A modular switch for network rooms is cooled by air drawn across its cards. Its operators need a fan tray that one technician can replace from the aisle while the switch keeps running. The cards can stand only about two minutes without air. The fans may still be turning when the tray comes out, held by its front. A lamp must show whether the fans run.

The tray stands on edge in an indoor rack, runs all day, and is sold with the switch and as a spare. It is a mid-priced product: cost matters, but a failed tray costs the operator more.

| Target or limit | Value |
|---|---|
| Volume | 4,000 a year |
| Heat carried off | 1,400 W at 12 K air rise, also with one fan stopped |
| Chassis resistance | 75 Pa at 97 l/s |
| Supply | 12 V, 100 W at most |
| Mass | 2.5 kg at most |
| Face length | 177.8 mm at most (4U) |
| Depth behind chassis front | 590 mm at most |
| Projection before chassis front | 25 mm at most |
| Swap | under 2 minutes, no tools |
| Push to insert | 80 N at most |
| Pull on one side of the front | 100 N, and the tray still seats |
| Earth contact | at least every 5 mm along the mouth's long edges |

**The bay (given)**

| Interface | Size |
|---|---|
| Guides | body 146 × 42.4 mm, 0.5 mm play |
| Behind 420 mm | one side steps in, leaving 126 mm |
| Mouth | 45.6 mm high |
| Fixing | two M3 threads, 162 mm apart, at mid-height |
| Power and signals | floating blind-mate receptacle, 2 × 5 ways at 3 mm pitch, 5 A a contact, up to 50 N to mate; it faces the aisle, 412.3 mm behind the chassis front, 11.5 mm in from the stepped side, at mid-height |

## Design

**How much air, and what one dead fan costs**

Carrying 1,400 W at a 12 K rise takes 1,400 / (1.2 × 1,005 × 12) = 0.097 m³/s, or 97 l/s. The chassis costs 75 Pa at that flow. The hard case is one fan stopped, because air then runs back through it.

Behind the step the body is 126 mm wide. Less two walls of 1.2 mm, that leaves 123.6 mm, which takes the standard 120 mm fan in a single row. The 38 mm depth also fits under a 1.2 mm deck and a 1 mm guard. At 4,200 rpm such a fan gives 170 CFM (80 l/s) free and 205 Pa shut off. On a straight fan curve, and without guards, that makes 80 × (1 − 75/205) = 51 l/s at 75 Pa.

Three fans are not enough. With one stopped, two give 102 l/s, and I estimate that 54 run back. Four fans give 152 less 54, about 98 l/s, which only just reaches the need and leaves nothing for guards.

Every intake and outlet has a guard. I estimate that a fan's two guards cost 1.65 times the dynamic pressure in its 8,000 mm² ring of blades. At 4,200 rpm each fan then gives 41 l/s at 75 Pa. The guards also slow the air running back, from 54 to 43 l/s. With one fan stopped that leaves 122 − 43 = 79 l/s, too little.

So I buy a stronger motor, 32 W at 4,750 rpm, for a fan of 192 CFM (90.5 l/s) free and 262 Pa shut off. The guards take 40 Pa of that, and each fan gives 90.5 × (1 − 115/262) = 51 l/s. Three give 152 less 43, about 109 l/s at 75 Pa. The chassis takes more pressure at a higher flow, so the curves meet at about 102 l/s. With all four running at 4,200 rpm, the fan and chassis curves meet at about 120 l/s.

Flaps would stop the backflow, but only 2.2 mm is left between the outlets and the body's lower edge, so they have no room to swing. The margin is 5%, and it rests on estimates.

At 4,200 rpm the four motors draw 22 W each, together 88 W, or 7.3 A. When one stops, the board switches it off by its speed lead and raises the other three to 4,750 rpm, for 96 W, or 8 A. It must never raise all four, which would draw 128 W.

**One folded sheet, open below**

The carrier is a deck with walls folded down from it, and the fans hang under the deck with their intakes up. The alternative is a closed box. A second sheet with four guards would add about 0.4 kg to a 2.3 kg tray and pass the mass limit, while outlet guards moulded into the fan frames add only 0.05 kg. The chassis encloses the fans in service, so the box loses.

The deck has four octagonal openings, 115 mm across flats.

The fans may still turn when the tray comes out, so the guards must keep fingertips off the blades. Holes of 11 mm would let one through. ISO 13857 asks for 2 mm behind slots of up to 4 mm. The blades keep 3.5 mm from the intake guards and 2.5 mm from the outlet guards.

Each intake guard is a 1 mm aluminium plate with slots of 3.75 mm, cut with a press tool and clamped between deck and fan. Slots punched in the deck itself would not do at the third fan, where the board's tabs leave holes 13 mm wide. Each outlet guard is five rings between the struts of the fan frame, with slots of at most 4 mm next to the blades.

The carrier is galvanised steel, 1.2 mm thick. Aluminium of the same thickness would bend about three times as far, and the mass limit does not call for it. At 4,000 a year a turret punch and a press brake suit the part. They ask for one thickness, one inside radius of 1.2 mm and reliefs at the ends of the folds. Pre-plated sheet needs no plating bath afterwards.

**Pulling on the face**

The face is folded from the deck, so its lower edge would be free. A return flange closes that edge, and its two cheeks are riveted to the side walls. The pull then enters the body at both edges.

With 100 N on one screw, the ear bends over a lever of 11.7 mm from the return flange's end. On a section 37 × 1.2 mm that is 1,170 / 8.88 = 132 MPa, below the usual yield of mild steel. The corner of the lower relief concentrates this and may yield locally.

**Screws that stay with the tray**

Loose screws could fall into a running switch. I buy floating captive screws with an 11.2 mm knurled knob and a spring, and clinch them into the ears. Each travels 5 mm, ten turns of M3, and floats 0.4 mm each way to find its thread. Released, the knobs stand 20.2 mm before the chassis front.

**Finding the receptacle blind**

The bay puts the receptacle at the step, so the control board stands there, upright between fans 3 and 4. Laid flat there, the 36.8 mm board would lengthen the tray by over 20 mm more. Standing up, it lengthens the fan pitch only from 127 to 133.5 mm.

The left wall ends in a nose, bent in by 25 degrees, which steers the tray from 4.4 mm aside. It reaches about 2.5 mm past the connector's mouth and so also shields it. The connector's funnel then gathers the floating receptacle from 2.6 mm aside. I estimate that guides, folds and holes add up to 1.7 mm.

Two lugs beside the nose hold the board above and below the connector. The 50 N mating force puts at most 25 N on each. Over 10.9 mm, from the connector's middle to the wall, that is about 129 MPa in the bend, which is 8.8 mm wide.

Three contacts carry the supply at 2.4 A each, or 2.7 A with one fan stopped, and three carry earth. The earth pins are 6.5 mm long, supply and signals 5 mm, and the two sense pins 3.5 mm. On withdrawal the seat pin opens 1.5 mm before the supply, which gives the board time to switch the load off.

**Earthing the mouth**

The mouth is 3.2 mm higher than the body. A strip of sprung fingers, 2.7 mm high when free, sits on the deck and another under the return flange. Skids on the side walls stand 1.4 mm proud, so the lower strip cannot be crushed. Resting on the skids, the tray leaves 1.4 mm below and 1.8 mm above. With the guide play taken up the other way it leaves 1.9 and 1.3 mm. The fingers are therefore pressed by 30 to 52%. They are tin-plated phosphor bronze, 0.05 mm thick, from a progressive die.

**Fans round a bought motor**

Complete bought fans would fit the same 105 mm hole square and could serve as a second source, if outlet guards no deeper than 2.2 mm are found for them. At 16,000 fans a year I choose to mould the frame and impeller and buy the motor, which lets me set the struts, the outlet guard and the lead's way out. I have not costed the two against each other.

Both mouldings are flame-retardant PBT with 30% glass. The frame needs four slides for its waist, and its rings are drafted the same way as its struts; the impeller pulls straight. Nine blades over four struts means that no two struts are passed at the same instant.

At 4,750 rpm the motor shakes at 79 Hz. Struts 5.5 mm deep and a 3 mm base should put its resonance near 124 Hz, an estimate still to be tested.

The frames leave about 21.5 mm beside the left wall. The leads of the first three fans run there through adhesive clips, pass a notch in the board and are tied along its rear. Each motor comes with its own lead length.

**Order of assembly**

1. Punch the carrier, clinch in the nuts, fold it, rivet the cheeks and clinch in the captive screws.
2. Snap in the lamp's lens and lay the polycarbonate overlay on the face.
3. Screw in the board while the fan bays are empty, snap in the lamp on its wires, and stick in the clips.
4. Press and glue each impeller on its motor, balance it with putty, and screw the motor into its frame.
5. Lay the four intake guards against the deck and set in the fans. Plug in the leads and thread the ties before the last fan is seated, then drive the sixteen countersunk screws.
6. Stick on the finger strips, folds toward the rear.

**Check against the brief**

| Target | Verdict |
|---|---|
| 4,000 a year | met by the chosen processes; not costed |
| 1,400 W at 12 K, all fans | to be tested: 120 l/s by sum, against 97 |
| The same, one fan stopped | to be tested: about 102 l/s by sum, with the other three at 4,750 rpm; the firmware that raises them is still to be written |
| 12 V, 100 W | to be tested: 88 W by sum, and 96 W with one fan stopped, for the motors alone, so the board and lamp may draw 4 W at most, which is still to be worked out; the firmware that holds four fans to 4,200 rpm is still to be written |
| 2.5 kg | to be weighed: 2.3 kg with motors of 190 g, which may each weigh 50 g more at most |
| Face 177.8 mm | met: 174 mm |
| Depth 590 mm | met: 529.8 mm |
| Projection 25 mm | met: 20.2 mm |
| Swap in 2 minutes | to be tested; two screws out and in make 40 turns, without tools |
| Push 80 N | to be tested; about 60 N estimated, 50 of it the connector |
| Pull 100 N | to be tested; about 0.3 mm of movement estimated |
| Earth every 5 mm | met: fingers at 3.175 mm pitch |
| Lamp shows whether the fans run | to be tested: red and green, from each fan's speed pulses; the firmware is still to be written |
| Runs all day | not shown: the motors have two ball bearings each, whose life in the cards' warm air is to be asked of the maker before release |
| Bay interfaces | met by size; first trays to be tried in a gauge |

The weak spots are these:
- A chassis that takes more than about 88 Pa at 97 l/s falls short with one fan stopped.
- The impeller's real flow and the guards' loss have yet to be measured.
- If the board fails to raise the speed, one stopped fan leaves only about 79 l/s at 75 Pa.
- The mouth's short ends have no fingers.

design.py (build123d, millimetres) builds the pieces and their assembly, and ends with product, the parts list, where each made piece names the folder of its shop programs. Its other words: bodies: what moves as one, the first standing still; joins: how the copies of a body hold; joints: a tree, each at 0 in the pose drawn; flexible: thin and springy; stops: copies that meet at the end of a range; springs: their two ends; cables: drawn only; order: each copy with the way it comes from, and how far; show: about six seconds of the product at work; stands: false if it is held, hung or bolted down; mounted: what a wall, door or bench holds; set: formed after fitting; hosted: borne by the machine named in part_of; part_of: the larger machine; in_place: wound, tied or threaded where it sits; yearly: how many are made in a year; spec: the ratings, loads, sizes and flows of such a product; tools: tool points with their payload.

FILE: design.py
"""Hot-swap fan tray of a three-slot modular switch: four 120 mm fans under one folded carrier."""
from build123d import *


# Finger strip: free height, fingers, and its section as (straight, bend angle, inside radius)
STRIP_T, STRIP_H, STRIP_Y, STRIP_BASE = 0.05, 2.7, 20.5, 4  # thickness and base
FINGERS, FINGER_PITCH, FINGER_GAP = 44, 3.175, 0.5
STRIP_L = FINGERS * FINGER_PITCH - FINGER_GAP
FINGER_PATH = [(0.5, 90, 0.1), (0.1, 66, 0.1), (4.4, 48, 6), (5.02, -48, 1)]
FINGER_ROOT, FINGER_TOE = 0.65, 0.8

# Carrier: the face's front is y = 0, and the lower finger strip, unpressed, reaches down to z = 0
T, BEND_R, RELIEF = 1.2, 1.2, 1.6
OUT_R = BEND_R + T
BODY_W, BODY_H, LENGTH = 146, 42.4, 531
BOTTOM, MID, TOP = STRIP_H, STRIP_H + BODY_H / 2, STRIP_H + BODY_H
LEFT, RIGHT, REAR_LEFT = -BODY_W / 2, BODY_W / 2, -53
FACE_W, EAR_H, EAR_W, EAR_R = 174, 43.6, 13, 1
FOLD_W = BODY_W - 2 * T - 0.4  # the face's punch passes between the side walls
WALL_Y, STEP_Y, REAR_WALL_Y = 4.4, 396, 410
# The return flange's two cheeks are riveted to the side walls, so that the face bears the pull on its knobs
RETURN_L, CHEEK_X, CHEEK_Y, CHEEK_H = 21, RIGHT - T - 0.1, 6, 12
RETURN_W = 2 * (CHEEK_X - OUT_R)
RIVET_D, RIVET_HOLE, RIVET_HEAD, RIVET_Y, RIVET_Z = 3, 3.1, 6, (CHEEK_Y + RETURN_L) / 2, 9.8
# Skids on the side walls lift the lower fingers over the bay's sill, and stop them at half their height
SKID_H, SKID_END, RAMP_L = 1.4, 24, 10
CORNER_DROP = 2.8  # the side walls close their corners from this depth on
TAB_X, TAB_W, TAB_H, TAB_HOLE_Z = (-26, 50), 10, 23, 27  # height and hole
LIP_X, LIP_W, LIP_H = -57.5, 9, 5  # height
SLOT_X, SLOT_Y = REAR_LEFT + 3, 398  # relief between the lip and the rear left wall
# The left wall ends in two lugs for the board, and between them in a nose that leads the step into the bay
LUG_PITCH, LUG_W, LUG_L, LUG_HOLE_X = 28, 8.8, 12, -65.5
LUG_Z = (MID - LUG_PITCH / 2, MID + LUG_PITCH / 2)
NOSE_Y, NOSE_H, NOSE_L, NOSE_ANGLE, NOSE_CHAMFER = 406, LUG_PITCH - LUG_W - 2 * RELIEF, 10, 25, 4
REAR_CHAMFER, DRIVER_HOLE = 15, 8  # the rear left wall's corner, and the rear wall's holes for a driver

# Fans and their seats: fan 120, holes 105 apart; in a fan's own frame the intake face is z = 0
FAN, FAN_H, FAN_HOLES, FAN_PILOT, FAN_CORNER = 120, 38, 105, 4, 5
# Guards: a plate between the deck and each fan, and rings in each outlet; their slots are at most 4 mm wide
GUARD_T, GUARD_RINGS, RING_T, SPOKES, SPOKE_W = 1, (32, 37.25, 42.5, 47.75, 53), 1.5, 10, 2
FAN_X, FAN_Y, FAN_TOP = 10, (79, 206, 333, 466.5), TOP - T - GUARD_T
FAN_TURN, IMPELLER_TURN = (0, 0, 0, 90), (0, 0, 0, 12)  # lead exits
THROAT_R, BARREL_R, FLARE_R, FLARE_FLATS, DRAFT = 57.5, 59.7, 63, 117.5, 1
FLANGE = [(BARREL_R, -5.5), (FLARE_R + 0.5, -2.8), (85, -2.2)]  # (r, z) of its back, drafted for the slides
WAIST = FLANGE[::-1] + [(r, -FAN_H - z) for r, z in FLANGE]
POST_D, RIB_T, OUTLET_FLARE_H = 10, 2, 4.5
# Struts and base are so stiff that the motor rings on them at over 1.5 times its speed
STRUT_H, STRUT_W, BASE_T = 5.5, 4, 3
THROAT_Z = STRUT_H - FAN_H
STRUT_Y, LEAD_STRUT_W, GROOVE_W = 20, 9, 5.4
PLUG_WINDOW, PLUG_WINDOW_X = (14, 6), -3  # passes the lead's plug, 12 x 3.8
KEEPER_X, KEEPER_W, KEEPER_T = -44, 4, 1
HUB_D, HUB_TOP, HUB_BOTTOM, RECESS_D, BOSS_D, POCKET_R = 55, -2, -30, 25, 11.5, 17
BLADES, BLADE_D, SECTION_R = 9, 113, (25, 70)
BLADE_SECTIONS = [(-3.5, -9, 1, 1.6), (-15, -26, -16, 2.2), (HUB_BOTTOM, -41, -31, 1.6)]  # z, root and tip angle, width
SHUT_OFF = 3.4  # the mould's halves meet on a ramp that leans this many degrees round the hub
CUP_D, CUP_TOP, SHAFT_D, SPIGOT_D, PEG_D, PEG_R, MOTOR_SCREW_R = 48, -4.6, 4, 8, 2.5, 20, 10
HUB_BORE, CUP_RIBS, CUP_PRESS, CUP_GRIP = 50, 6, 0.1, 14  # ribs in the hub grip and centre the cup
OPENING, OPENING_CORNER = 115, 23
SINK_D, SINK_HOLE, FAN_SCREW_HEAD = 7, 5.3, 6.8
FAN_SCREWS = [(FAN_X + i * FAN_HOLES / 2, y + j * FAN_HOLES / 2) for y in FAN_Y for j in (-1, 1) for i in (-1, 1)]

# Face: overlay, captive screws (M3 into the chassis) and status lamp
OVERLAY_T, OVERLAY_H, NOTCH_D = 0.25, 38.6, 14
SCREW_X, FERRULE_HOLE, FERRULE_H, SPRING_SEAT = 81, 5.5, 9.4, 1
KNOB_D, KNOB_TOP, KNOB_RIM, HEAD_D, SCREW_TRAVEL = 11.2, 19, 2.5, 7.3, 5
SCREW_FLOAT = 0.4
HEAD_Z = FERRULE_H + SCREW_TRAVEL
LAMP_X, LAMP_HOLE, LENS_D, LENS_DEPTH, WINDOW_D = -53, 5, 5.8, 5, 6.4  # panel hole and depth
LEG_GAP, TONGUE_L, TONGUE_W, TONGUE_T, BARB = 2.6, 3.5, 1.2, 0.45, 0.35  # the lens holder's snaps

# Control board, across the tray behind fan 3, with its parts facing the rear
BOARD_T, BOARD_Y, BOARD_H = 1.6, STEP_Y + OUT_R, LUG_PITCH + LUG_W
BOARD_LEFT, BOARD_RIGHT, BOARD_REAR = LEFT + OUT_R, 70, BOARD_Y + BOARD_T
BOARD_SCREWS = [(x, TAB_HOLE_Z) for x in TAB_X] + [(LUG_HOLE_X, z) for z in LUG_Z]
NUT_HOLE, BOARD_HOLE, LIP_Y = 4.2, 3.7, BOARD_REAR + 0.5
HEADER_X, HEADER_Z, HEADER_PITCH, HEADER_DEPTH = (-12.5, 4, 20.5, 37), 26, 2.5, 6.7
LAMP_PADS_X, LAMP_PADS_Z, LAMP_PADS_PITCH = -50, 37, 2

# Blind-mate header, 2 x 5. Earth makes first, then supply and signals, and the two sense pins last
CONNECTOR_X, CONNECTOR_SIZE, PIN_PITCH, PIN_HOLE = -61.5, (12.4, 21.4, 13.5), 3, 1
PIN_NETS = "VIN VIN SEAT SPEED GND GND VIN PRESENT FAULT GND"
PIN_L, EARTH_PIN_L, SENSE_PIN_L = 5, 6.5, 3.5

# Leads: through clips on the left wall and a notch in the board, then tied along the board's rear
CLIP_Y, LEAD_Z, WIRE_D, WIRE_PITCH = (40, 150, 275, 374), 12.5, 1.2, 1.3
PASS_X, PASS_W, PASS_H = -44, 12, 11
TIE_X, TIE_HOLE, TIE_SPAN = (-30, 12.2), 3, 8

# Outlines of the deck (x, y) and of the side walls (y, z)
DECK = [(-FOLD_W / 2, OUT_R), (FOLD_W / 2, OUT_R), (FOLD_W / 2, WALL_Y - RELIEF), (RIGHT - OUT_R, WALL_Y - RELIEF),
        (RIGHT - OUT_R, LENGTH - OUT_R), (REAR_LEFT + OUT_R, LENGTH - OUT_R), (REAR_LEFT + OUT_R, REAR_WALL_Y),
        (SLOT_X, REAR_WALL_Y), (SLOT_X, SLOT_Y), (LIP_X + LIP_W / 2, SLOT_Y),
        (LIP_X + LIP_W / 2, LIP_Y - BEND_R), (LIP_X - LIP_W / 2, LIP_Y - BEND_R), (LIP_X - LIP_W / 2, STEP_Y),
        (LEFT + OUT_R, STEP_Y), (LEFT + OUT_R, WALL_Y - RELIEF), (-FOLD_W / 2, WALL_Y - RELIEF)]
WALL_FRONT = [(SKID_END + RAMP_L, BOTTOM), (SKID_END, BOTTOM - SKID_H), (CHEEK_Y, BOTTOM - SKID_H),
              (T + 0.3, BOTTOM + OUT_R), (T + 0.3, MID), (WALL_Y, MID), (WALL_Y, TOP - OUT_R)]
WALL_REAR = [(LENGTH - OUT_R, TOP - OUT_R), (LENGTH - OUT_R, TOP - CORNER_DROP), (LENGTH, TOP - CORNER_DROP), (LENGTH, BOTTOM)]
NOSE_SLIT = [(STEP_Y, NOSE_H / 2 + RELIEF), (STEP_Y - RELIEF, NOSE_H / 2 + RELIEF), (STEP_Y - RELIEF, NOSE_H / 2), (NOSE_Y, NOSE_H / 2)]
WALL_STEP = [(STEP_Y, TOP - OUT_R), *[(y, MID + z) for y, z in NOSE_SLIT], *[(y, MID - z) for y, z in NOSE_SLIT[::-1]],
             (STEP_Y, MID - BOARD_H / 2), (STEP_Y - RAMP_L, BOTTOM)]
WALLS = [  # outer face, way to the inside, ends of the fold, outline
    (REAR_LEFT, 1, (REAR_WALL_Y, LENGTH - OUT_R),
     [(REAR_WALL_Y + REAR_CHAMFER, BOTTOM), (REAR_WALL_Y, BOTTOM + REAR_CHAMFER), (REAR_WALL_Y, TOP - OUT_R)] + WALL_REAR),
    (LEFT, 1, (WALL_Y, STEP_Y), WALL_FRONT + WALL_STEP),
    (RIGHT, -1, (WALL_Y, LENGTH - OUT_R), WALL_FRONT + WALL_REAR)]
CROSS_FLANGES = [  # outer face, way to the inside, middle, width, height: board lip, two board tabs, rear wall
    (LIP_Y + T, -1, LIP_X, LIP_W, LIP_H),
    *[(BOARD_Y - T, 1, x, TAB_W, TAB_H) for x in TAB_X],
    (LENGTH, -1, FAN_X, RIGHT - REAR_LEFT - 2 * OUT_R, BODY_H - T)]
TAB_ROOT = BOARD_Y + BEND_R
DOWN, UP = (Align.CENTER, Align.CENTER, Align.MAX), (Align.CENTER, Align.CENTER, Align.MIN)


def fold(plane, width):
    """A right-angle fold along the plane's normal; its outer corner is the origin, its legs run along x and -y."""
    with BuildPart() as bend:
        with BuildSketch(plane):
            with Locations((OUT_R, -OUT_R)):
                Circle(OUT_R)
                Circle(BEND_R, mode=Mode.SUBTRACT)
            Rectangle(OUT_R, OUT_R, align=(Align.MIN, Align.MAX), mode=Mode.INTERSECT)
        extrude(amount=width / 2, both=True)
    return bend.part


def section(origin, inward, up=(0, 0, 1)):
    """The plane across a fold, with x toward its inside."""
    return Plane(origin, x_dir=inward, z_dir=Vector(inward).cross(Vector(up)))


def face_outline(ear_gap, middle_h):
    """The face between its folds, with an ear at each end."""
    with BuildSketch() as face:
        with GridLocations(FACE_W - EAR_W, 0, 2, 1):
            Rectangle(EAR_W, EAR_H)
        fillet([v for v in face.vertices() if abs(v.X) > FACE_W / 2 - 1], EAR_R)
        Rectangle(FACE_W - 2 * EAR_W, middle_h - 2 * ear_gap)
        Rectangle(FOLD_W, middle_h / 2, align=(Align.CENTER, Align.MIN))
        Rectangle(RETURN_W, middle_h)
    return face.sketch


def nose():
    """The end of the left wall, bent inward past the header's mouth."""
    with BuildPart() as ramp:
        with BuildSketch(Plane.XY.offset(MID)):
            with BuildLine():
                bend = JernArc((LEFT + T / 2, NOSE_Y), (0, 1), BEND_R + T / 2, -NOSE_ANGLE)
                PolarLine(bend @ 1, NOSE_L, direction=bend % 1)
            trace(line_width=T)
        extrude(amount=NOSE_H / 2, both=True)
        chamfer(ramp.faces().sort_by(Axis.Y)[-1].edges().sort_by(SortBy.LENGTH)[:2], NOSE_CHAMFER)
    return ramp.part


def make_carrier():
    with BuildPart() as carrier:
        with BuildSketch(Plane.XY.offset(TOP - T)):
            Polygon(*DECK, align=None)
            with BuildSketch(mode=Mode.PRIVATE) as octagon:
                Rectangle(OPENING, OPENING)
                chamfer(octagon.vertices(), OPENING_CORNER)
            with Locations(*[(FAN_X, y) for y in FAN_Y]):
                add(octagon.sketch, mode=Mode.SUBTRACT)
            # the board tabs are cut from the third opening, with a relief on each side
            with Locations(*[(x, TAB_ROOT) for x in TAB_X]):
                Rectangle(TAB_W + 2 * RELIEF, 2 * TAB_H, align=(Align.CENTER, Align.MAX), mode=Mode.SUBTRACT)
                with GridLocations(TAB_W + RELIEF, 0, 2, 1):
                    Rectangle(RELIEF, T, mode=Mode.SUBTRACT)
        extrude(amount=T)
        with Locations(*[(x, y, TOP) for x, y in FAN_SCREWS]):
            CounterSinkHole(SINK_HOLE / 2, SINK_D / 2, T, 90)
        # side walls
        for x, inward, (y0, y1), outline in WALLS:
            add(fold(section((x, (y0 + y1) / 2, TOP), (inward, 0, 0)), y1 - y0))
            with BuildSketch(Plane.YZ.offset(x)):
                Polygon(*outline, align=None)
            extrude(amount=T, dir=(inward, 0, 0))
        add(nose())
        for z in LUG_Z:
            add(fold(section((LEFT, BOARD_Y, z), (1, 0, 0), up=(0, 1, 0)), LUG_W))
            with Locations((LEFT + OUT_R, BOARD_Y, z)):
                Box(LUG_L - OUT_R, T, LUG_W, align=(Align.MIN, Align.MAX, Align.CENTER))
        # tabs, lip and rear wall
        for y, inward, x, width, height in CROSS_FLANGES:
            add(fold(section((x, y, TOP), (0, inward, 0)), width))
            with Locations((x, y + inward * T / 2, TOP - OUT_R)):
                Box(width, T, height - OUT_R, align=DOWN)
        with BuildSketch(Plane.XZ.offset(-BOARD_Y)), Locations(*BOARD_SCREWS):
            Circle(NUT_HOLE / 2)
        with BuildSketch(Plane.XZ.offset(-LENGTH)), Locations(*[(x, TAB_HOLE_Z) for x in TAB_X]):
            Circle(DRIVER_HOLE / 2)
        extrude(amount=T, mode=Mode.SUBTRACT)
        # face and return flange
        add(fold(section((0, 0, TOP), (0, 1, 0)), FOLD_W))
        add(fold(section((0, 0, BOTTOM), (0, 1, 0), up=(0, 0, -1)), RETURN_W))
        with BuildSketch(Plane.XZ.shift_origin((0, 0, MID))):
            add(face_outline(T / 2, BODY_H - 2 * OUT_R))
            with GridLocations(2 * SCREW_X, 0, 2, 1):
                Circle(FERRULE_HOLE / 2, mode=Mode.SUBTRACT)
            with Locations((LAMP_X, 0)):
                Circle(LAMP_HOLE / 2, mode=Mode.SUBTRACT)
        extrude(amount=-T)
        with Locations((0, OUT_R, BOTTOM)):
            Box(RETURN_W, RETURN_L - OUT_R, T, align=(Align.CENTER, Align.MIN, Align.MIN))
        for side in (-1, 1):
            add(fold(section((side * CHEEK_X, RIVET_Y, BOTTOM), (-side, 0, 0), up=(0, 0, -1)), RETURN_L - CHEEK_Y))
            with Locations((side * (CHEEK_X - T / 2), RIVET_Y, BOTTOM + OUT_R)):
                Box(T, RETURN_L - CHEEK_Y, CHEEK_H - OUT_R, align=UP)
            with Locations(on_wall(side)):
                CounterSinkHole(RIVET_HOLE / 2, RIVET_HEAD / 2, 3 * T, 120)
    return carrier.part


def make_overlay():
    """Adhesive film on the face, notched so that the captive screws seat on bare steel."""
    with BuildPart() as overlay:
        with BuildSketch():
            add(face_outline(0, OVERLAY_H))
            with GridLocations(2 * SCREW_X + NOTCH_D, 0, 2, 1):
                SlotCenterToCenter(NOTCH_D, NOTCH_D, mode=Mode.SUBTRACT)
            with Locations((LAMP_X, 0)):
                Circle(WINDOW_D / 2, mode=Mode.SUBTRACT)
        extrude(amount=OVERLAY_T)
    return overlay.part


def make_finger_strip():
    """Taped base along x; each finger folds back over it, arches, and rests its toe on the sheet.
    The tight fold leads into the bay, and the toes trail."""
    with BuildPart() as strip:
        with Locations((0, FINGER_ROOT, 0)):
            Box(STRIP_L, STRIP_BASE, STRIP_T, align=(Align.CENTER, Align.MIN, Align.MIN))
        with BuildSketch(Plane.YZ):
            with BuildLine():
                at, heading = Vector(FINGER_ROOT, STRIP_T / 2), Vector(-1, 0)
                for straight, angle, radius in FINGER_PATH:
                    leg = Line(at, at + heading * straight)
                    arc = JernArc(leg @ 1, heading, radius + STRIP_T / 2, -angle)
                    at, heading = arc @ 1, arc % 1
                Line(at, at + heading * FINGER_TOE)
            trace(line_width=STRIP_T)
        finger = extrude(amount=(FINGER_PITCH - FINGER_GAP) / 2, both=True, mode=Mode.PRIVATE)
        with GridLocations(FINGER_PITCH, 0, FINGERS, 1):
            add(finger)
    return strip.part


def make_board():
    """Seen from the rear, where its parts are: its x is the tray's -x."""
    with BuildPart() as board:
        with BuildSketch():
            with Locations((-BOARD_RIGHT, 0)):
                Rectangle(BOARD_RIGHT - BOARD_LEFT, BOARD_H, align=(Align.MIN, Align.CENTER))
            with Locations((-PASS_X, -BOARD_H / 2)):
                RectangleRounded(PASS_W, 2 * PASS_H, 2, mode=Mode.SUBTRACT)
            with Locations(*[(-x, z - MID) for x, z in BOARD_SCREWS]):
                Circle(BOARD_HOLE / 2, mode=Mode.SUBTRACT)
            with Locations(*[(-x, LEAD_Z - MID) for x in TIE_X]), GridLocations(0, TIE_SPAN, 1, 2):
                Circle(TIE_HOLE / 2, mode=Mode.SUBTRACT)
            with Locations((-CONNECTOR_X, 0)), GridLocations(PIN_PITCH, PIN_PITCH, 2, 5):
                Circle(PIN_HOLE / 2, mode=Mode.SUBTRACT)
        extrude(amount=BOARD_T)
    return board.part


def make_connector():
    """Its funnel gathers the chassis' floating receptacle from 2.6 mm aside, before any pin touches."""
    width, length, height = CONNECTOR_SIZE
    rim, funnel, floor, pins = 0.8, 4.5, 2, GridLocations(PIN_PITCH, PIN_PITCH, 2, 5)
    with BuildPart() as header:
        Box(width, length, height, align=UP)
        with BuildSketch(Plane.XY.offset(height)):
            Rectangle(width - 2 * rim, length - 2 * rim)
        extrude(amount=-funnel, taper=30, mode=Mode.SUBTRACT)
        for at, net in zip(pins, PIN_NETS.split()):
            pin_l = {"GND": EARTH_PIN_L, "SEAT": SENSE_PIN_L, "PRESENT": SENSE_PIN_L}.get(net, PIN_L)
            with Locations(at * Pos(Z=floor)):
                Box(2.5, 2.5, height, align=UP, mode=Mode.SUBTRACT)
                Box(0.64, 0.64, pin_l, align=UP)
                Cylinder(0.4, floor + 3.2, align=DOWN)
    return header.part


def make_intake_guard():
    """Plate on a fan's intake face, slotted over the blades and closed over the hub."""
    with BuildPart() as guard:
        with BuildSketch():
            RectangleRounded(FAN - 0.5, FAN - 0.5, FAN_CORNER)
            with GridLocations(FAN_HOLES, FAN_HOLES, 2, 2):
                Circle(SINK_HOLE / 2, mode=Mode.SUBTRACT)
            Circle(THROAT_R, mode=Mode.SUBTRACT)
            for r in GUARD_RINGS[::-1]:
                Circle(r + RING_T / 2)
                Circle(r - RING_T / 2, mode=Mode.SUBTRACT)
            Circle(HUB_D / 2)
            with PolarLocations((HUB_D / 2 + THROAT_R) / 2, SPOKES):
                Rectangle(THROAT_R - HUB_D / 2 + 2, SPOKE_W)
        extrude(amount=GUARD_T)
    return guard.part

def make_fan_frame():
    """Barrel between two square flanges; four struts carry the motor's base on the outlet side."""
    with BuildPart() as mouths:
        with BuildSketch(Plane.XZ):
            Polygon((0, 0), (0, -FAN_H), (FLARE_R, -FAN_H), (THROAT_R + 0.1, OUTLET_FLARE_H - FAN_H), (THROAT_R, THROAT_Z),
                    (THROAT_R + 0.3, -4), (FLARE_R, 0), align=None)
        revolve(axis=Axis.Z)
        with BuildSketch(Plane.XY.offset(-FAN_H / 2)):
            Rectangle(FLARE_FLATS - 0.7, FLARE_FLATS - 0.7)
        extrude(amount=FAN_H / 2, both=True, taper=-DRAFT, mode=Mode.INTERSECT)
    with BuildPart() as frame:
        with BuildSketch(Plane.XZ):
            Polygon((0, -FAN_H), (0, 0), (WAIST[0][0], 0), *WAIST, (WAIST[0][0], -FAN_H), align=None)
        revolve(axis=Axis.Z)
        with BuildSketch():  # corner posts, each tied to the barrel by a rib
            with PolarLocations(FAN_HOLES / 2 ** 0.5, 4, 45):
                Circle(POST_D / 2)
                Polygon((-3.2, 3.8), (-6.8, RIB_T / 2), (-16, RIB_T / 2), (-16, -RIB_T / 2), (-6.8, -RIB_T / 2), (-3.2, -3.8), align=None)
        extrude(amount=-FAN_H)
        with BuildSketch(Plane.XY.offset(-FAN_H / 2)):
            RectangleRounded(FAN + 0.5, FAN + 0.5, FAN_CORNER)
        extrude(amount=FAN_H / 2, both=True, taper=DRAFT, mode=Mode.INTERSECT)
        add(mouths.part, mode=Mode.SUBTRACT)
        with BuildSketch(Plane.XY.offset(-FAN_H / 2)):
            with GridLocations(FAN_HOLES, FAN_HOLES, 2, 2):
                Circle(FAN_PILOT / 2)
        extrude(amount=FAN_H / 2, both=True, taper=-0.6, mode=Mode.SUBTRACT)
        # struts and base
        with BuildSketch(Plane.XY.offset(THROAT_Z)):
            Circle(HUB_D / 2)
            with PolarLocations(0, 4), Locations((0, STRUT_Y)):
                Rectangle(FAN / 2 - 0.6, STRUT_W, align=(Align.MAX, Align.CENTER))
            with Locations((0, STRUT_Y)):
                Rectangle(FAN / 2 - 0.6, LEAD_STRUT_W, align=(Align.MAX, Align.CENTER))
        extrude(amount=-STRUT_H, taper=DRAFT)
        with BuildSketch(Plane.XZ):  # the outlet guard's rings, drafted like the struts
            for r in GUARD_RINGS:
                Polygon((r - RING_T / 2, THROAT_Z), (r + RING_T / 2, THROAT_Z),
                        (r + RING_T / 2 - 0.1, -FAN_H), (r - RING_T / 2 + 0.1, -FAN_H), align=None)
        revolve(axis=Axis.Z)
        with BuildSketch(Plane.XY.offset(THROAT_Z - BASE_T)):  # recess for the screw heads, groove for the leads
            Circle(HUB_D / 2 - 2)
            with Locations((0, STRUT_Y)):
                Rectangle(FAN / 2 + 1, GROOVE_W, align=(Align.MAX, Align.CENTER))
        extrude(amount=BASE_T - STRUT_H, mode=Mode.SUBTRACT)
        with BuildSketch(Plane.XY.offset(THROAT_Z)):
            Circle(SPIGOT_D / 2 + 0.1)
            with PolarLocations(MOTOR_SCREW_R, 3):
                Circle(1.7)
            with Locations((PLUG_WINDOW_X, STRUT_Y)):
                RectangleRounded(*PLUG_WINDOW, 0.5)
            with Locations((KEEPER_X, STRUT_Y)):
                Rectangle(KEEPER_W + 1, GROOVE_W)
        extrude(amount=-BASE_T, mode=Mode.SUBTRACT)
        with Locations((KEEPER_X, STRUT_Y + GROOVE_W / 2, -FAN_H)):  # a finger under that window keeps the leads in
            Box(KEEPER_W, GROOVE_W - 1.4, KEEPER_T, align=(Align.CENTER, Align.MAX, Align.MIN))
    return frame.part


def blade_line(root, tip):
    """Ends of a blade's lower face at one height, and the way to its upper face."""
    inner, outer = (Vector(r, 0).rotate(Axis.Z, angle) for r, angle in zip(SECTION_R, (root, tip)))
    return inner, outer, (outer - inner).normalized().rotate(Axis.Z, -90)

def blade_shadow():
    """The room under one blade, which the mould's core fills."""
    (top, *lead, _), bottom = BLADE_SECTIONS[0], BLADE_SECTIONS[-1][0]
    with BuildPart() as shadow:
        for z, root, tip, width in BLADE_SECTIONS:
            inner, outer, back = blade_line(root, tip)
            ramp = blade_line(*(angle + SHUT_OFF * (top - z) / (top - bottom) for angle in lead))
            with BuildSketch(Plane.XY.offset(z)):
                Polygon(inner + back * width / 2, outer + back * width / 2, ramp[1] + back * 0.2, ramp[0] + back * 0.2, align=None)
        loft()
    return shadow.part


def make_impeller():
    """Turns anticlockwise from above. The hub is drafted upward, and downward under each blade."""
    r, height = HUB_D / 2, HUB_TOP - HUB_BOTTOM
    with BuildPart() as blade:
        for z, root, tip, width in BLADE_SECTIONS:
            inner, outer, back = blade_line(root, tip)
            with BuildSketch(Plane.XY.offset(z)):
                Polygon(inner, inner + back * width, outer + back * width, outer, align=None)
        loft()
        Cylinder(BLADE_D / 2, FAN_H, align=DOWN, mode=Mode.INTERSECT)
    with BuildPart() as pad:
        add(blade_shadow())
        with Locations((0, 0, HUB_TOP)):
            Cone(r + 0.2, r + 0.5, height, align=DOWN, mode=Mode.INTERSECT)
    with BuildPart() as rib:  # its flanks are drafted, its crest is not, and its end is a lead-in
        grip, root = (CUP_D - CUP_PRESS) / 2, HUB_BORE / 2 + 0.5
        with BuildSketch(Plane.XZ.shift_origin((0, 0, CUP_TOP))):
            Polygon((grip, 0), (grip, -CUP_GRIP), (root, -CUP_GRIP - 4), (root, 0), align=None)
        revolve(axis=Axis.Z, revolution_arc=30)
        with BuildSketch(Plane.XY.offset(CUP_TOP)), PolarLocations(grip, 1, 15):
            Rectangle(6, 1.3)
        extrude(amount=-CUP_GRIP - 4, taper=0.6, mode=Mode.INTERSECT)
    with BuildPart() as impeller:
        with Locations((0, 0, HUB_TOP)):
            Cone(r, r - 0.3, height, align=DOWN)
        fillet(impeller.edges().sort_by(Axis.Z)[-1], 1.4)
        with PolarLocations(0, BLADES):
            add(blade.part + pad.part)
        with Locations((0, 0, HUB_TOP)):
            Cone(RECESS_D / 2 - 0.5, RECESS_D / 2, 1, align=DOWN, mode=Mode.SUBTRACT)
            Hole(BOSS_D / 2 + 0.15)
            with PolarLocations(POCKET_R, 3, 60):
                Box(3, 1.5, 1, align=DOWN, mode=Mode.SUBTRACT)
        with BuildPart(Plane.XY.offset(CUP_TOP), mode=Mode.SUBTRACT) as seat:  # for the motor's cup
            Cone(HUB_BORE / 2 + 0.3, HUB_BORE / 2, CUP_TOP - HUB_BOTTOM, align=DOWN)
            fillet(seat.edges().sort_by(Axis.Z)[-1], 0.8)
        with PolarLocations(0, CUP_RIBS):  # the pockets between them take the balancing putty
            add(rib.part)
        with Locations((0, 0, CUP_TOP)), PolarLocations(PEG_R, 3):  # drive pegs
            Cylinder(PEG_D / 2, 1.5, align=DOWN)
    return impeller.part


def make_motor_stator():
    """Mounting foot, drive board and wound core, with two ball bearings in its tube."""
    with BuildPart() as stator:
        with Locations((0, 0, THROAT_Z)):
            Cylinder(SPIGOT_D / 2, BASE_T, align=DOWN)
            Cylinder(14, 1.2, align=UP)
            with Locations((0, 0, 1.2)):
                Cylinder(CUP_D / 2, 1.2, align=UP)
                Cylinder(CUP_D / 2 - 3.5, 24, align=UP)
            with PolarLocations(MOTOR_SCREW_R, 3):
                Cylinder(1.5, 6, align=UP, mode=Mode.SUBTRACT)
            with Locations((0, 0, 2)):
                Cylinder(SHAFT_D / 2 + 0.03, FAN_H, align=UP, mode=Mode.SUBTRACT)
    return stator.part


def make_motor_cup():
    """Steel cup with its ring magnet and shaft."""
    with BuildPart() as cup:
        with BuildSketch(Plane.XZ):
            Polygon((0, HUB_TOP - 0.5), (0, HUB_BOTTOM), (SHAFT_D / 2, HUB_BOTTOM), (SHAFT_D / 2, CUP_TOP - 1),
                    (CUP_D / 2 - 1, CUP_TOP - 1), (CUP_D / 2 - 1, CUP_TOP - 5), (CUP_D / 2 - 3, CUP_TOP - 5),
                    (CUP_D / 2 - 3, HUB_BOTTOM + 1), (CUP_D / 2, HUB_BOTTOM + 1), (CUP_D / 2, CUP_TOP - 0.9),
                    (CUP_D / 2 - 0.9, CUP_TOP), (SHAFT_D / 2, CUP_TOP), (SHAFT_D / 2, HUB_TOP - 0.5), align=None)
        revolve(axis=Axis.Z)
        with Locations((0, 0, CUP_TOP)), PolarLocations(PEG_R, 3):
            Hole(PEG_D / 2 + 0.25, 2)
    return cup.part


def make_motor_boss():
    """Brass boss, staked at six points, that ties the shaft to the cup."""
    with BuildPart() as boss:
        with Locations((0, 0, HUB_TOP)):
            Cylinder(BOSS_D / 2, HUB_TOP - CUP_TOP, align=DOWN)
            Hole(SHAFT_D / 2 - 0.015)
            with PolarLocations(3.9, 6, 30):
                Hole(0.9, 0.8)
    return boss.part


def cross_recess(span, depth):
    """Cross recess, down from z = 0."""
    with BuildPart() as recess:
        Box(span, span / 5, depth, align=DOWN)
        Box(span / 5, span, depth, align=DOWN)
        Cone(span / 5, span / 2, depth, align=DOWN, mode=Mode.INTERSECT)
        Cone(span / 8, span / 4, depth, align=DOWN)
    return recess.part


def make_fan_screw():
    with BuildPart() as screw:
        Cone(2.5, FAN_SCREW_HEAD / 2, FAN_SCREW_HEAD / 2 - 2.5, align=DOWN)
        Cylinder(2.5, 12, align=DOWN)
        chamfer(screw.edges().sort_by(Axis.Z)[0], 0.6)
        add(cross_recess(4.2, 2.2), mode=Mode.SUBTRACT)
    return screw.part


def make_ferrule():
    """Its shank is clinched into the ear, whose front is z = 0; the top flange keeps the knob."""
    shank, bore, neck = FERRULE_HOLE / 2 + 0.025, 1.5 + SCREW_FLOAT, 4 - SCREW_FLOAT
    with BuildPart() as ferrule:
        with BuildSketch(Plane.XZ):
            Polygon((bore, -T), (shank, -T), (shank, 0), (4.35, 0), (4.35, 1.2), (neck, 1.2),
                    (neck, FERRULE_H - 0.8), (4.4, FERRULE_H - 0.8), (4.4, FERRULE_H), (3, FERRULE_H),
                    (3, SPRING_SEAT), (bore, SPRING_SEAT), align=None)
        revolve(axis=Axis.Z)
    return ferrule.part


def make_knob():
    r, lip = KNOB_D / 2, FERRULE_H - 0.8
    with BuildPart() as knob:
        with BuildSketch(Plane.XZ):
            Polygon((4, lip - 0.8), (r - 0.6, lip - 0.8), (r, lip), (r, KNOB_TOP - 1.2), (r - 1, KNOB_TOP),
                    (HEAD_D / 2 + 0.3, KNOB_TOP), (HEAD_D / 2, KNOB_TOP - 1), (HEAD_D / 2, HEAD_Z + 1.2),
                    (4.4 + SCREW_FLOAT, HEAD_Z + 1.2), (4.4 + SCREW_FLOAT, lip), (4, lip), align=None)
        revolve(axis=Axis.Z)
        with BuildSketch():  # straight knurl, up to a smooth rim
            with PolarLocations(r, 36):
                Rectangle(0.4, 0.4, rotation=45)
        extrude(amount=KNOB_TOP - KNOB_RIM, mode=Mode.SUBTRACT)
    return knob.part


def make_captive_screw():
    """Released, its tip is flush with the back of the ear; home, its head bears on the ferrule."""
    with BuildPart() as screw:
        with Locations((0, 0, HEAD_Z)):
            Cylinder(1.5, HEAD_Z + T, align=DOWN)
            Cylinder(4.5, 1.2, align=UP)
            Cylinder(HEAD_D / 2, KNOB_TOP - HEAD_Z, align=UP)
        chamfer(screw.edges().sort_by(Axis.Z)[0], 0.4)
        chamfer(screw.edges().sort_by(Axis.Z)[-1], 0.3)
        with Locations((0, 0, KNOB_TOP)):
            add(cross_recess(4.8, 2.6), mode=Mode.SUBTRACT)
    return screw.part


def make_screw_spring():
    with BuildPart() as spring:
        Cylinder(2.7, HEAD_Z - SPRING_SEAT, align=UP)
        Hole(2.25)
    return spring.part


def make_lens():
    """Lens and holder in one: the groove of two legs catches the lamp's flange, and a tongue in each snaps behind the face."""
    r, catch, end = LAMP_HOLE / 2, LENS_DEPTH + 1, LENS_DEPTH + 1.8
    tip, root = T + 0.1, T + 0.1 + TONGUE_L
    with BuildPart() as lens:
        with BuildSketch(Plane.XZ):
            Polygon((0, 0), (1.55, 0), (1.55, -LENS_DEPTH), (1.95, -LENS_DEPTH), (1.95, -catch), (1.55, -catch), (2, -end),
                    (r - 0.15, -end), (r, -catch), (r, 0),
                    (LENS_D / 2, 0), (LENS_D / 2, 0.4), (LENS_D / 2 - 0.4, 0.7), (0, 0.7), align=None)
        revolve(axis=Axis.Z)
        with Locations((0, 0, -end)):
            Box(LEG_GAP, LENS_D, end - T + 0.3, align=UP, mode=Mode.SUBTRACT)
        with Locations((0, 0, -root)):
            Box(LENS_D, TONGUE_W + 0.6, TONGUE_L + 0.4, align=UP, mode=Mode.SUBTRACT)
        with BuildSketch(Plane.XZ):  # rooted at the rear, each leans out toward the face
            Polygon((r - 0.1 - TONGUE_T, -root), (r - 0.1, -root), (r + BARB, -tip), (r + BARB - TONGUE_T, -tip), align=None)
            mirror(about=Plane.YZ)
        extrude(amount=TONGUE_W / 2, both=True)
    return lens.part


def make_led():
    with BuildPart() as led:
        Cylinder(1.5, 5.16, align=UP)
        fillet(led.edges().sort_by(Axis.Z)[-1], 1.4)
        Cylinder(1.9, 1, align=UP)
        with GridLocations(2.5, 0, 2, 1):
            Box(0.5, 0.5, 4, align=DOWN)
    return led.part


def make_clinch_nut():
    with BuildPart() as nut:
        Cylinder(3.15, 1.5, align=UP)
        Cylinder(NUT_HOLE / 2, 0.9, align=DOWN)
        Hole(1.5)
    return nut.part


def make_pan_screw(length):
    with BuildPart() as screw:
        Cylinder(2.8, 2.4, align=UP)
        fillet(screw.edges().sort_by(Axis.Z)[-1], 1.3)
        Cylinder(1.5, length, align=DOWN)
        with Locations((0, 0, 2.4)):
            add(cross_recess(3, 1.6), mode=Mode.SUBTRACT)
    return screw.part


def make_wire_clip():
    """Adhesive foot on z = 0, and a loop that opens to take the leads."""
    with BuildPart() as clip:
        Box(16, 16, 1.2, align=UP)
        with BuildSketch(Plane.XZ):
            with Locations((0, 5.7)):
                RectangleRounded(11, 11, 2.5)
                RectangleRounded(9, 9, 1.5, mode=Mode.SUBTRACT)
            with Locations((0, 10.7)):
                Rectangle(1, 2, mode=Mode.SUBTRACT)
        extrude(amount=3, both=True)
    return clip.part


def make_cable_tie():
    """Through two holes of the board, whose rear is z = 0; its head lies on the board's front."""
    with BuildPart() as tie:
        with BuildSketch(Plane.YZ.shift_origin((0, 0, -BOARD_T))):
            inside = BOARD_T + 3 * WIRE_PITCH + 0.2
            with Locations((0, inside / 2)):
                RectangleRounded(TIE_SPAN + 1, inside + 2, 1.3)
                RectangleRounded(TIE_SPAN - 1, inside, 0.3, mode=Mode.SUBTRACT)
        extrude(amount=1.2, both=True)
        with Locations((0, TIE_SPAN / 2, -BOARD_T)):
            Box(4.5, 4.5, 3.5, align=DOWN)
    return tie.part


def make_rivet():
    """As set: its head is flush with the wall, at z = 0."""
    r, grip = RIVET_D / 2, RIGHT - CHEEK_X + T
    with BuildPart() as rivet:
        with BuildSketch(Plane.XZ):
            Polygon((0.9, 0), (RIVET_HEAD / 2, 0), (r, -0.87), (r, -grip), (r + 0.7, -grip), (r + 0.7, -grip - 1.2),
                    (r, -grip - 2.5), (0, -grip - 2.5), (0, -grip), (0.9, -grip), align=None)
        revolve(axis=Axis.Z)
    return rivet.part


def on_wall(side):
    """A rivet's place on the left or right wall, with z outward."""
    return Location((side * RIGHT, RIVET_Y, RIVET_Z), (0, side * 90, 0))


def on_face(x, out=0):
    """A place on the face's middle line, with z toward the aisle."""
    return Location((x, -out, MID), (90, 0, 0))


def on_board(x, y, z):
    """A place with z toward the rear."""
    return Location(Plane((x, y, z), x_dir=(-1, 0, 0), z_dir=(0, 1, 0)))


if __name__ == "__main__":
    frame, impeller, fan_screw = make_fan_frame(), make_impeller(), make_fan_screw()
    stator, cup, boss = make_motor_stator(), make_motor_cup(), make_motor_boss()
    ferrule, knob, screw, spring = make_ferrule(), make_knob(), make_captive_screw(), make_screw_spring()
    strip, nut, clip = make_finger_strip(), make_clinch_nut(), make_wire_clip()
    rivet, tie, guard = make_rivet(), make_cable_tie(), make_intake_guard()
    motor_screw, board_screw = make_pan_screw(8), make_pan_screw(5)
    fans = [Location((FAN_X, y, FAN_TOP), (0, 0, turn)) for y, turn in zip(FAN_Y, FAN_TURN)]
    rotors = [Location((FAN_X, y, FAN_TOP), (0, 0, turn)) for y, turn in zip(FAN_Y, IMPELLER_TURN)]
    motor_screws = [at * Location((0, 0, THROAT_Z - BASE_T), (180, 0, 0)) for at in PolarLocations(MOTOR_SCREW_R, 3)]
    ears = (-SCREW_X, SCREW_X)
    assembly = Compound(children=[
        Location() * make_carrier(),  # Carrier-1
        on_face(0) * make_overlay(),  # Overlay-1
        Location((0, STRIP_Y, TOP), (0, 0, 180)) * strip,  # Finger strip-1
        Location((0, STRIP_Y, BOTTOM), (180, 0, 0)) * strip,  # Finger strip-2
        *[at * guard for at in fans],  # Intake guard
        *[at * frame for at in fans],  # Fan frame
        *[at * stator for at in fans],  # Motor stator
        *[at * place * motor_screw for at in fans for place in motor_screws],  # Motor screw
        *[at * cup for at in rotors],  # Motor cup
        *[at * boss for at in rotors],  # Motor boss
        *[at * impeller for at in rotors],  # Impeller
        *[Pos(x, y, TOP - (SINK_D - FAN_SCREW_HEAD) / 2) * fan_screw for x, y in FAN_SCREWS],  # Fan screw
        *[on_face(x) * ferrule for x in ears],  # Ferrule
        *[on_face(x) * knob for x in ears],  # Knob
        *[on_face(x) * screw for x in ears],  # Captive screw
        *[on_face(x, SPRING_SEAT) * spring for x in ears],  # Screw spring
        on_face(LAMP_X) * make_lens(),  # Lens-1
        on_face(LAMP_X, -LENS_DEPTH - 1) * make_led(),  # Status LED-1
        on_board(0, BOARD_Y, MID) * make_board(),  # Control board-1
        on_board(CONNECTOR_X, BOARD_REAR, MID) * make_connector(),  # Chassis connector-1
        *[Location((x, BOARD_Y - T, z), (90, 0, 0)) * nut for x, z in BOARD_SCREWS],  # Clinch nut
        *[on_board(x, BOARD_REAR, z) * board_screw for x, z in BOARD_SCREWS],  # Board screw
        *[Location((LEFT + T, y, LEAD_Z), (0, 90, 0)) * clip for y in CLIP_Y],  # Wire clip
        *[on_board(x, BOARD_REAR, LEAD_Z) * tie for x in TIE_X],  # Cable tie
        *[on_wall(side) * rivet for side in (-1, 1)],  # Rivet
    ])


def copies(name, count):
    return [f"{name}-{n + 1}" for n in range(count)]


def wire(points, colour):
    return {"d": WIRE_D, "finish": f"{colour} plastic", "through": [["tray", list(p), list(d)] for p, d in points]}


def through_clips(y0, lane, pin):
    """The way of one wire along the left wall, from y0 on."""
    x, z = LEFT + T + 3.5 + lane * WIRE_PITCH, LEAD_Z + pin * WIRE_PITCH
    return [((x, y, z), (0, 1, 0)) for y in (y0, *CLIP_Y) if y >= y0]


def fan_leads(n):
    """Return, 12 V, speed pulse and speed command: from motor n along its grooved strut, and by clips and ties to its header."""
    for pin, colour in zip((-1.5, -0.5, 0.5, 1.5), ("black", "red", "yellow", "blue")):
        x, y, z = PLUG_WINDOW_X - 4, STRUT_Y - pin * WIRE_PITCH, THROAT_Z - BASE_T - 0.75
        strut = [((x, y, THROAT_Z + 1.2), (0, 0, -1)), ((x - 4, y, z), (-1, 0, 0)), ((-FAN / 2, y, z), (-1, 0, 0))]
        points = [(tuple(Vector(p).rotate(Axis.Z, FAN_TURN[n]) + Vector(FAN_X, FAN_Y[n], FAN_TOP)),
                   tuple(Vector(d).rotate(Axis.Z, FAN_TURN[n]))) for p, d in strut]
        pad_x, y, z = HEADER_X[n] + pin * HEADER_PITCH, BOARD_REAR + (0.6 + (2 - n) % 3) * WIRE_PITCH, LEAD_Z + pin * WIRE_PITCH
        if FAN_Y[n] < BOARD_Y:
            points += through_clips(FAN_Y[n] + STRUT_Y + 15, n, pin)
            points += [((PASS_X + 2 * (n - 1), BOARD_Y + BOARD_T / 2, z), (0.8, 0.6, 0))]
        else:
            points += [((FAN_X - STRUT_Y + 7, y, z), (1, 0, 0))]
        points += [((x, y, z), (1, 0, 0)) for x in (*TIE_X, pad_x - 2.5) if points[-1][0][0] < x < pad_x]
        points += [((pad_x, BOARD_REAR + 2, HEADER_Z - HEADER_DEPTH), (0, 0, 1)), ((pad_x, BOARD_REAR, HEADER_Z), (0, -1, 0))]
        yield wire(points, colour)


def lamp_leads():
    for pin, colour in ((-0.5, "green"), (0.5, "white")):
        yield wire([((LAMP_X + 2.5 * pin, LENS_DEPTH + 5, MID), (0, 1, 0)), *through_clips(CLIP_Y[0] - 10, 3, pin),
                    ((LAMP_PADS_X + pin * LAMP_PADS_PITCH, BOARD_Y, LAMP_PADS_Z), (0, 1, 0))], colour)


def fan_steps(n):
    """The impeller is pressed on; the motor runs on a balancer, and putty in the hub brings it to grade G6.3.
    Then its plug goes through the frame's window, and it is screwed down."""
    return [{"group": f"drive {n}", "steps": [{"put": [f"Motor {part}-{n}" for part in ("stator", "cup", "boss")]},
                                              {"put": [f"Impeller-{n}"], "from": [0, 0, 1], "travel": 40}]},
            {"put": [f"Fan frame-{n}"]},
            {"put": [f"@drive {n}"], "from": [0, 0, 1], "travel": 45},
            {"put": copies("Motor screw", 3 * n)[-3:], "from": [0, 0, -1], "travel": 15}]


MOTOR = ("brushless fan motor 12 V 32 W 4750 rpm, for a fan 120 x 38 of 192 CFM 262 Pa, "
         "four-wire lead with 2.5 mm plug, in one length for each place: 440, 325, 210 and 135")
HEADER = ("blind-mate power header 3 mm pitch 2 x 5, vertical, with funnel shroud, long earth and short sense pins, "
          "gold, 5 A a contact, mates under 50 N")
SCREW_UNIT = "captive panel screw M3, floating, self-clinching, knurled knob, with spring 0.45 x 5.4 x 20"

product = {
    "name": "Switch chassis fan tray",
    "yearly": 4000,
    "part_of": "modular switch chassis", "stands": False, "mounted": ["Carrier-1"],

    "pieces": {
        "Carrier": {"folder": "carrier", "material": "galvanised steel DX51D", "finish": "zinc steel"},
        "Overlay": {"folder": "overlay", "material": "PC", "finish": "#2b3038 plastic"},
        "Finger strip": {"folder": "finger_strip", "material": "phosphor bronze", "finish": "tin", "flexible": True},
        "Control board": {"folder": "control_board", "material": "FR4", "finish": "green plastic"},
        "Intake guard": {"folder": "intake_guard", "material": "aluminium 6061-T6", "finish": "aluminium"},
        "Fan frame": {"folder": "fan_frame", "material": "PBT-GF30 V0", "finish": "#25282e plastic"},
        "Impeller": {"folder": "impeller", "material": "PBT-GF30 V0", "finish": "#353a44 plastic"},
        "Motor stator": {"bought": MOTOR, "material": "steel", "finish": "black plastic", "grams": 120,
                         "threads": [{"male": False, "d": 3, "pitch": 0.5, "from": [x, y, THROAT_Z], "to": [x, y, THROAT_Z + 6]}
                                     for x, y, _ in (at.position for at in PolarLocations(MOTOR_SCREW_R, 3))]},
        "Motor cup": {"bought": MOTOR, "material": "steel", "finish": "zinc steel", "grams": 70},
        "Motor boss": {"bought": MOTOR, "material": "brass C360", "finish": "brass"},
        "Motor screw": {"bought": "ISO7045 M3x8"},
        "Fan screw": {"bought": "countersunk thread-forming fan screw 5 x 12, cross recess", "material": "steel", "finish": "zinc steel",
                      "threads": [{"male": True, "d": 5, "pitch": -1.6, "from": [0, 0, -1], "to": [0, 0, -12]}]},
        "Ferrule": {"bought": SCREW_UNIT, "material": "steel", "finish": "nickel"},
        "Knob": {"bought": SCREW_UNIT, "material": "aluminium 6061-T6", "finish": "aluminium"},
        "Captive screw": {"bought": SCREW_UNIT, "material": "stainless steel 304", "finish": "stainless steel",
                          "threads": [{"male": True, "d": 3, "pitch": 0.5, "from": [0, 0, FERRULE_H], "to": [0, 0, -T]}]},
        "Screw spring": {"bought": SCREW_UNIT, "material": "stainless steel 304", "finish": "stainless steel"},
        "Lens": {"bought": "snap-in lens holder for a 3 mm LED", "material": "PC", "finish": "clear", "flexible": True},
        "Status LED": {"bought": "LED 3 mm, red and green on two leads, with wires", "material": "PC", "finish": "grey plastic"},
        "Chassis connector": {"bought": HEADER, "material": "PA6 V0", "finish": "white plastic", "grams": 4},
        "Clinch nut": {"bought": "CLINCH M3"},
        "Board screw": {"bought": "ISO7045 M3x5"},
        "Wire clip": {"bought": "adhesive wire clip 16 x 16", "material": "PA6 V0", "finish": "white plastic"},
        "Cable tie": {"bought": "cable tie 2.4 x 100", "material": "PA6 V0", "finish": "black plastic", "flexible": True},
        "Rivet": {"bought": "countersunk blind rivet ISO 15980 3 x 6", "material": "steel", "finish": "zinc steel", "set": True},
    },
    "bodies": {"tray": ["Carrier-1"],
               **{f"rotor {n}": [f"Impeller-{n}", f"Motor cup-{n}", f"Motor boss-{n}"] for n in (1, 2, 3, 4)},
               **{f"screw {n}": [f"Captive screw-{n}", f"Knob-{n}"] for n in (1, 2)}},
    "joins": [  # adhesive backs
              *[[c, "Carrier-1", "glue"] for c in ["Overlay-1", *copies("Finger strip", 2), *copies("Wire clip", 4)]],
              # self-clinching: the sheet flows into a groove of each
              *[[c, "Carrier-1", "press"] for c in copies("Ferrule", 2) + copies("Clinch nut", 4)],
              *[[c, "Carrier-1", "stake"] for c in copies("Rivet", 2)],
              *[[c, "Control board-1", "tie"] for c in copies("Cable tie", 2)],
              # the hub's ribs are pressed over the cup, and its floor is glued to the cup's top
              *[[f"Impeller-{n}", f"Motor cup-{n}", how] for n in (1, 2, 3, 4) for how in ("press", "glue")],
              # pressed on the shaft and staked into the cup by the motor's maker
              *[[f"Motor boss-{n}", f"Motor cup-{n}", "press"] for n in (1, 2, 3, 4)],
              # thread locker
              *[[f"Motor screw-{n + 1}", f"Motor stator-{n // 3 + 1}", "glue"] for n in range(12)],
              *[[f"Board screw-{n}", f"Clinch nut-{n}", "glue"] for n in (1, 2, 3, 4)],
              ["Lens-1", "Carrier-1", "snap"], ["Status LED-1", "Lens-1", "snap"],
              ["Chassis connector-1", "Control board-1", "solder"]],
    "joints": [*[{"name": f"fan {n}", "type": "hinge", "on": "tray", "moves": f"rotor {n}", "at": [FAN_X, y, MID], "axis": [0, 0, 1]}
                 for n, y in enumerate(FAN_Y, 1)],
               *[{"name": f"screw {n}", "type": "turn-slide", "on": "tray", "moves": f"screw {n}", "at": [x, 0, MID],
                  "axis": [0, 1, 0], "range": [0, SCREW_TRAVEL], "hosted": True} for n, x in ((1, -SCREW_X), (2, SCREW_X))]],
    "stops": [{"joint": f"screw {n}.slide", "at": at, "between": [f"{piece}-{n}", f"Ferrule-{n}"]}
              for n in (1, 2) for at, piece in ((0, "Knob"), (SCREW_TRAVEL, "Captive screw"))],
    "springs": [{"copy": f"Screw spring-{n}", "from": ["tray", [x, -SPRING_SEAT, MID]], "to": [f"screw {n}", [x, -HEAD_Z, MID]]}
                for n, x in ((1, -SCREW_X), (2, SCREW_X))],
    "cables": [*[lead for n in range(4) for lead in fan_leads(n)], *lamp_leads()],

    "order": [
        {"put": ["Carrier-1"]},
        # the nuts are clinched in while the sheet is flat
        {"put": copies("Clinch nut", 4), "from": [0, -1, 0], "travel": 10},
        *[{"put": [f"Rivet-{n}"], "from": [side, 0, 0], "travel": 10} for n, side in ((1, -1), (2, 1))],
        *[{"put": [f"{part}-{n}" for part in ("Ferrule", "Screw spring", "Captive screw", "Knob")], "from": [0, -1, 0], "travel": 20}
          for n in (1, 2)],
        {"put": ["Lens-1"], "from": [0, -1, 0], "travel": 15},
        {"put": ["Overlay-1"], "from": [0, -1, 0], "travel": 30},
        {"group": "board", "steps": [{"put": ["Control board-1"]}, {"put": ["Chassis connector-1"], "from": [0, 1, 0], "travel": 10}]},
        {"put": ["@board"], "path": [[0, 0, -2.5], [1, 2.5, 0], [0, 0, -50]]},
        {"put": copies("Board screw", 4), "from": [0, 1, 0], "travel": 20},
        # the lamp comes on the board's wires
        {"put": ["Status LED-1"], "from": [0, 1, 0], "travel": 25},
        {"put": copies("Wire clip", 4), "from": [1, 0, 0], "travel": 20},
        *[{"group": f"fan {n}", "steps": fan_steps(n)} for n in (1, 2, 3, 4)],
        {"put": ["Intake guard-1"], "path": [[0, 4, 0], [0, 0, -50]]},
        {"put": copies("Intake guard", 4)[1:], "from": [0, 0, -1], "travel": 50},
        {"put": ["@fan 1"], "path": [[0, 4, 0], [0, 0, -50]]},
        # the plugs go in and the ties are threaded before the last fan is seated; then the ties are drawn tight
        *[{"put": [f"@fan {n}"], "from": [0, 0, -1], "travel": 50} for n in (2, 3, 4)],
        {"put": copies("Cable tie", 2), "in_place": "tied"},
        {"put": copies("Fan screw", 16), "from": [0, 0, 1], "travel": 15},
        {"put": ["Finger strip-1"], "from": [0, 0, 1], "travel": 10},
        {"put": ["Finger strip-2"], "from": [0, 0, -1], "travel": 10}],
    "show": [{"move": {f"screw {n}.{way}": to for n in (1, 2) for way, to in (("slide", SCREW_TRAVEL), ("turn", 3600))}, "seconds": 1.5},
             {"light": True, "seconds": 0.5},
             {"move": {f"fan {n}": 1440 for n in (1, 2, 3, 4)}, "seconds": 4, "steady": True}],
    "spec": {"size": [LENGTH + KNOB_TOP, FACE_W, TOP + STRIP_H], "grams": 2300, "volts": 12, "watts": 96,
             "mates": [["Carrier-1", "fan 120 seat"], ["Fan frame-1", "fan 120"], ["Captive screw-1", "M3"]],
             "loads": [{"on": "Knob-1", "newtons": 100, "way": [0, -1, 0]}, {"on": "Chassis connector-1", "newtons": 50, "way": [0, -1, 0]}],
             # both screws release it and both knobs pull it
             "swap": {"pull": [0, -1, 0], "grip": "Knob-1", "release": "screw 1", "tools": False, "undo": copies("Captive screw", 2)},
             "air": {"in": [0, 0, 1], "watts": 1400, "rise": 12}},
}
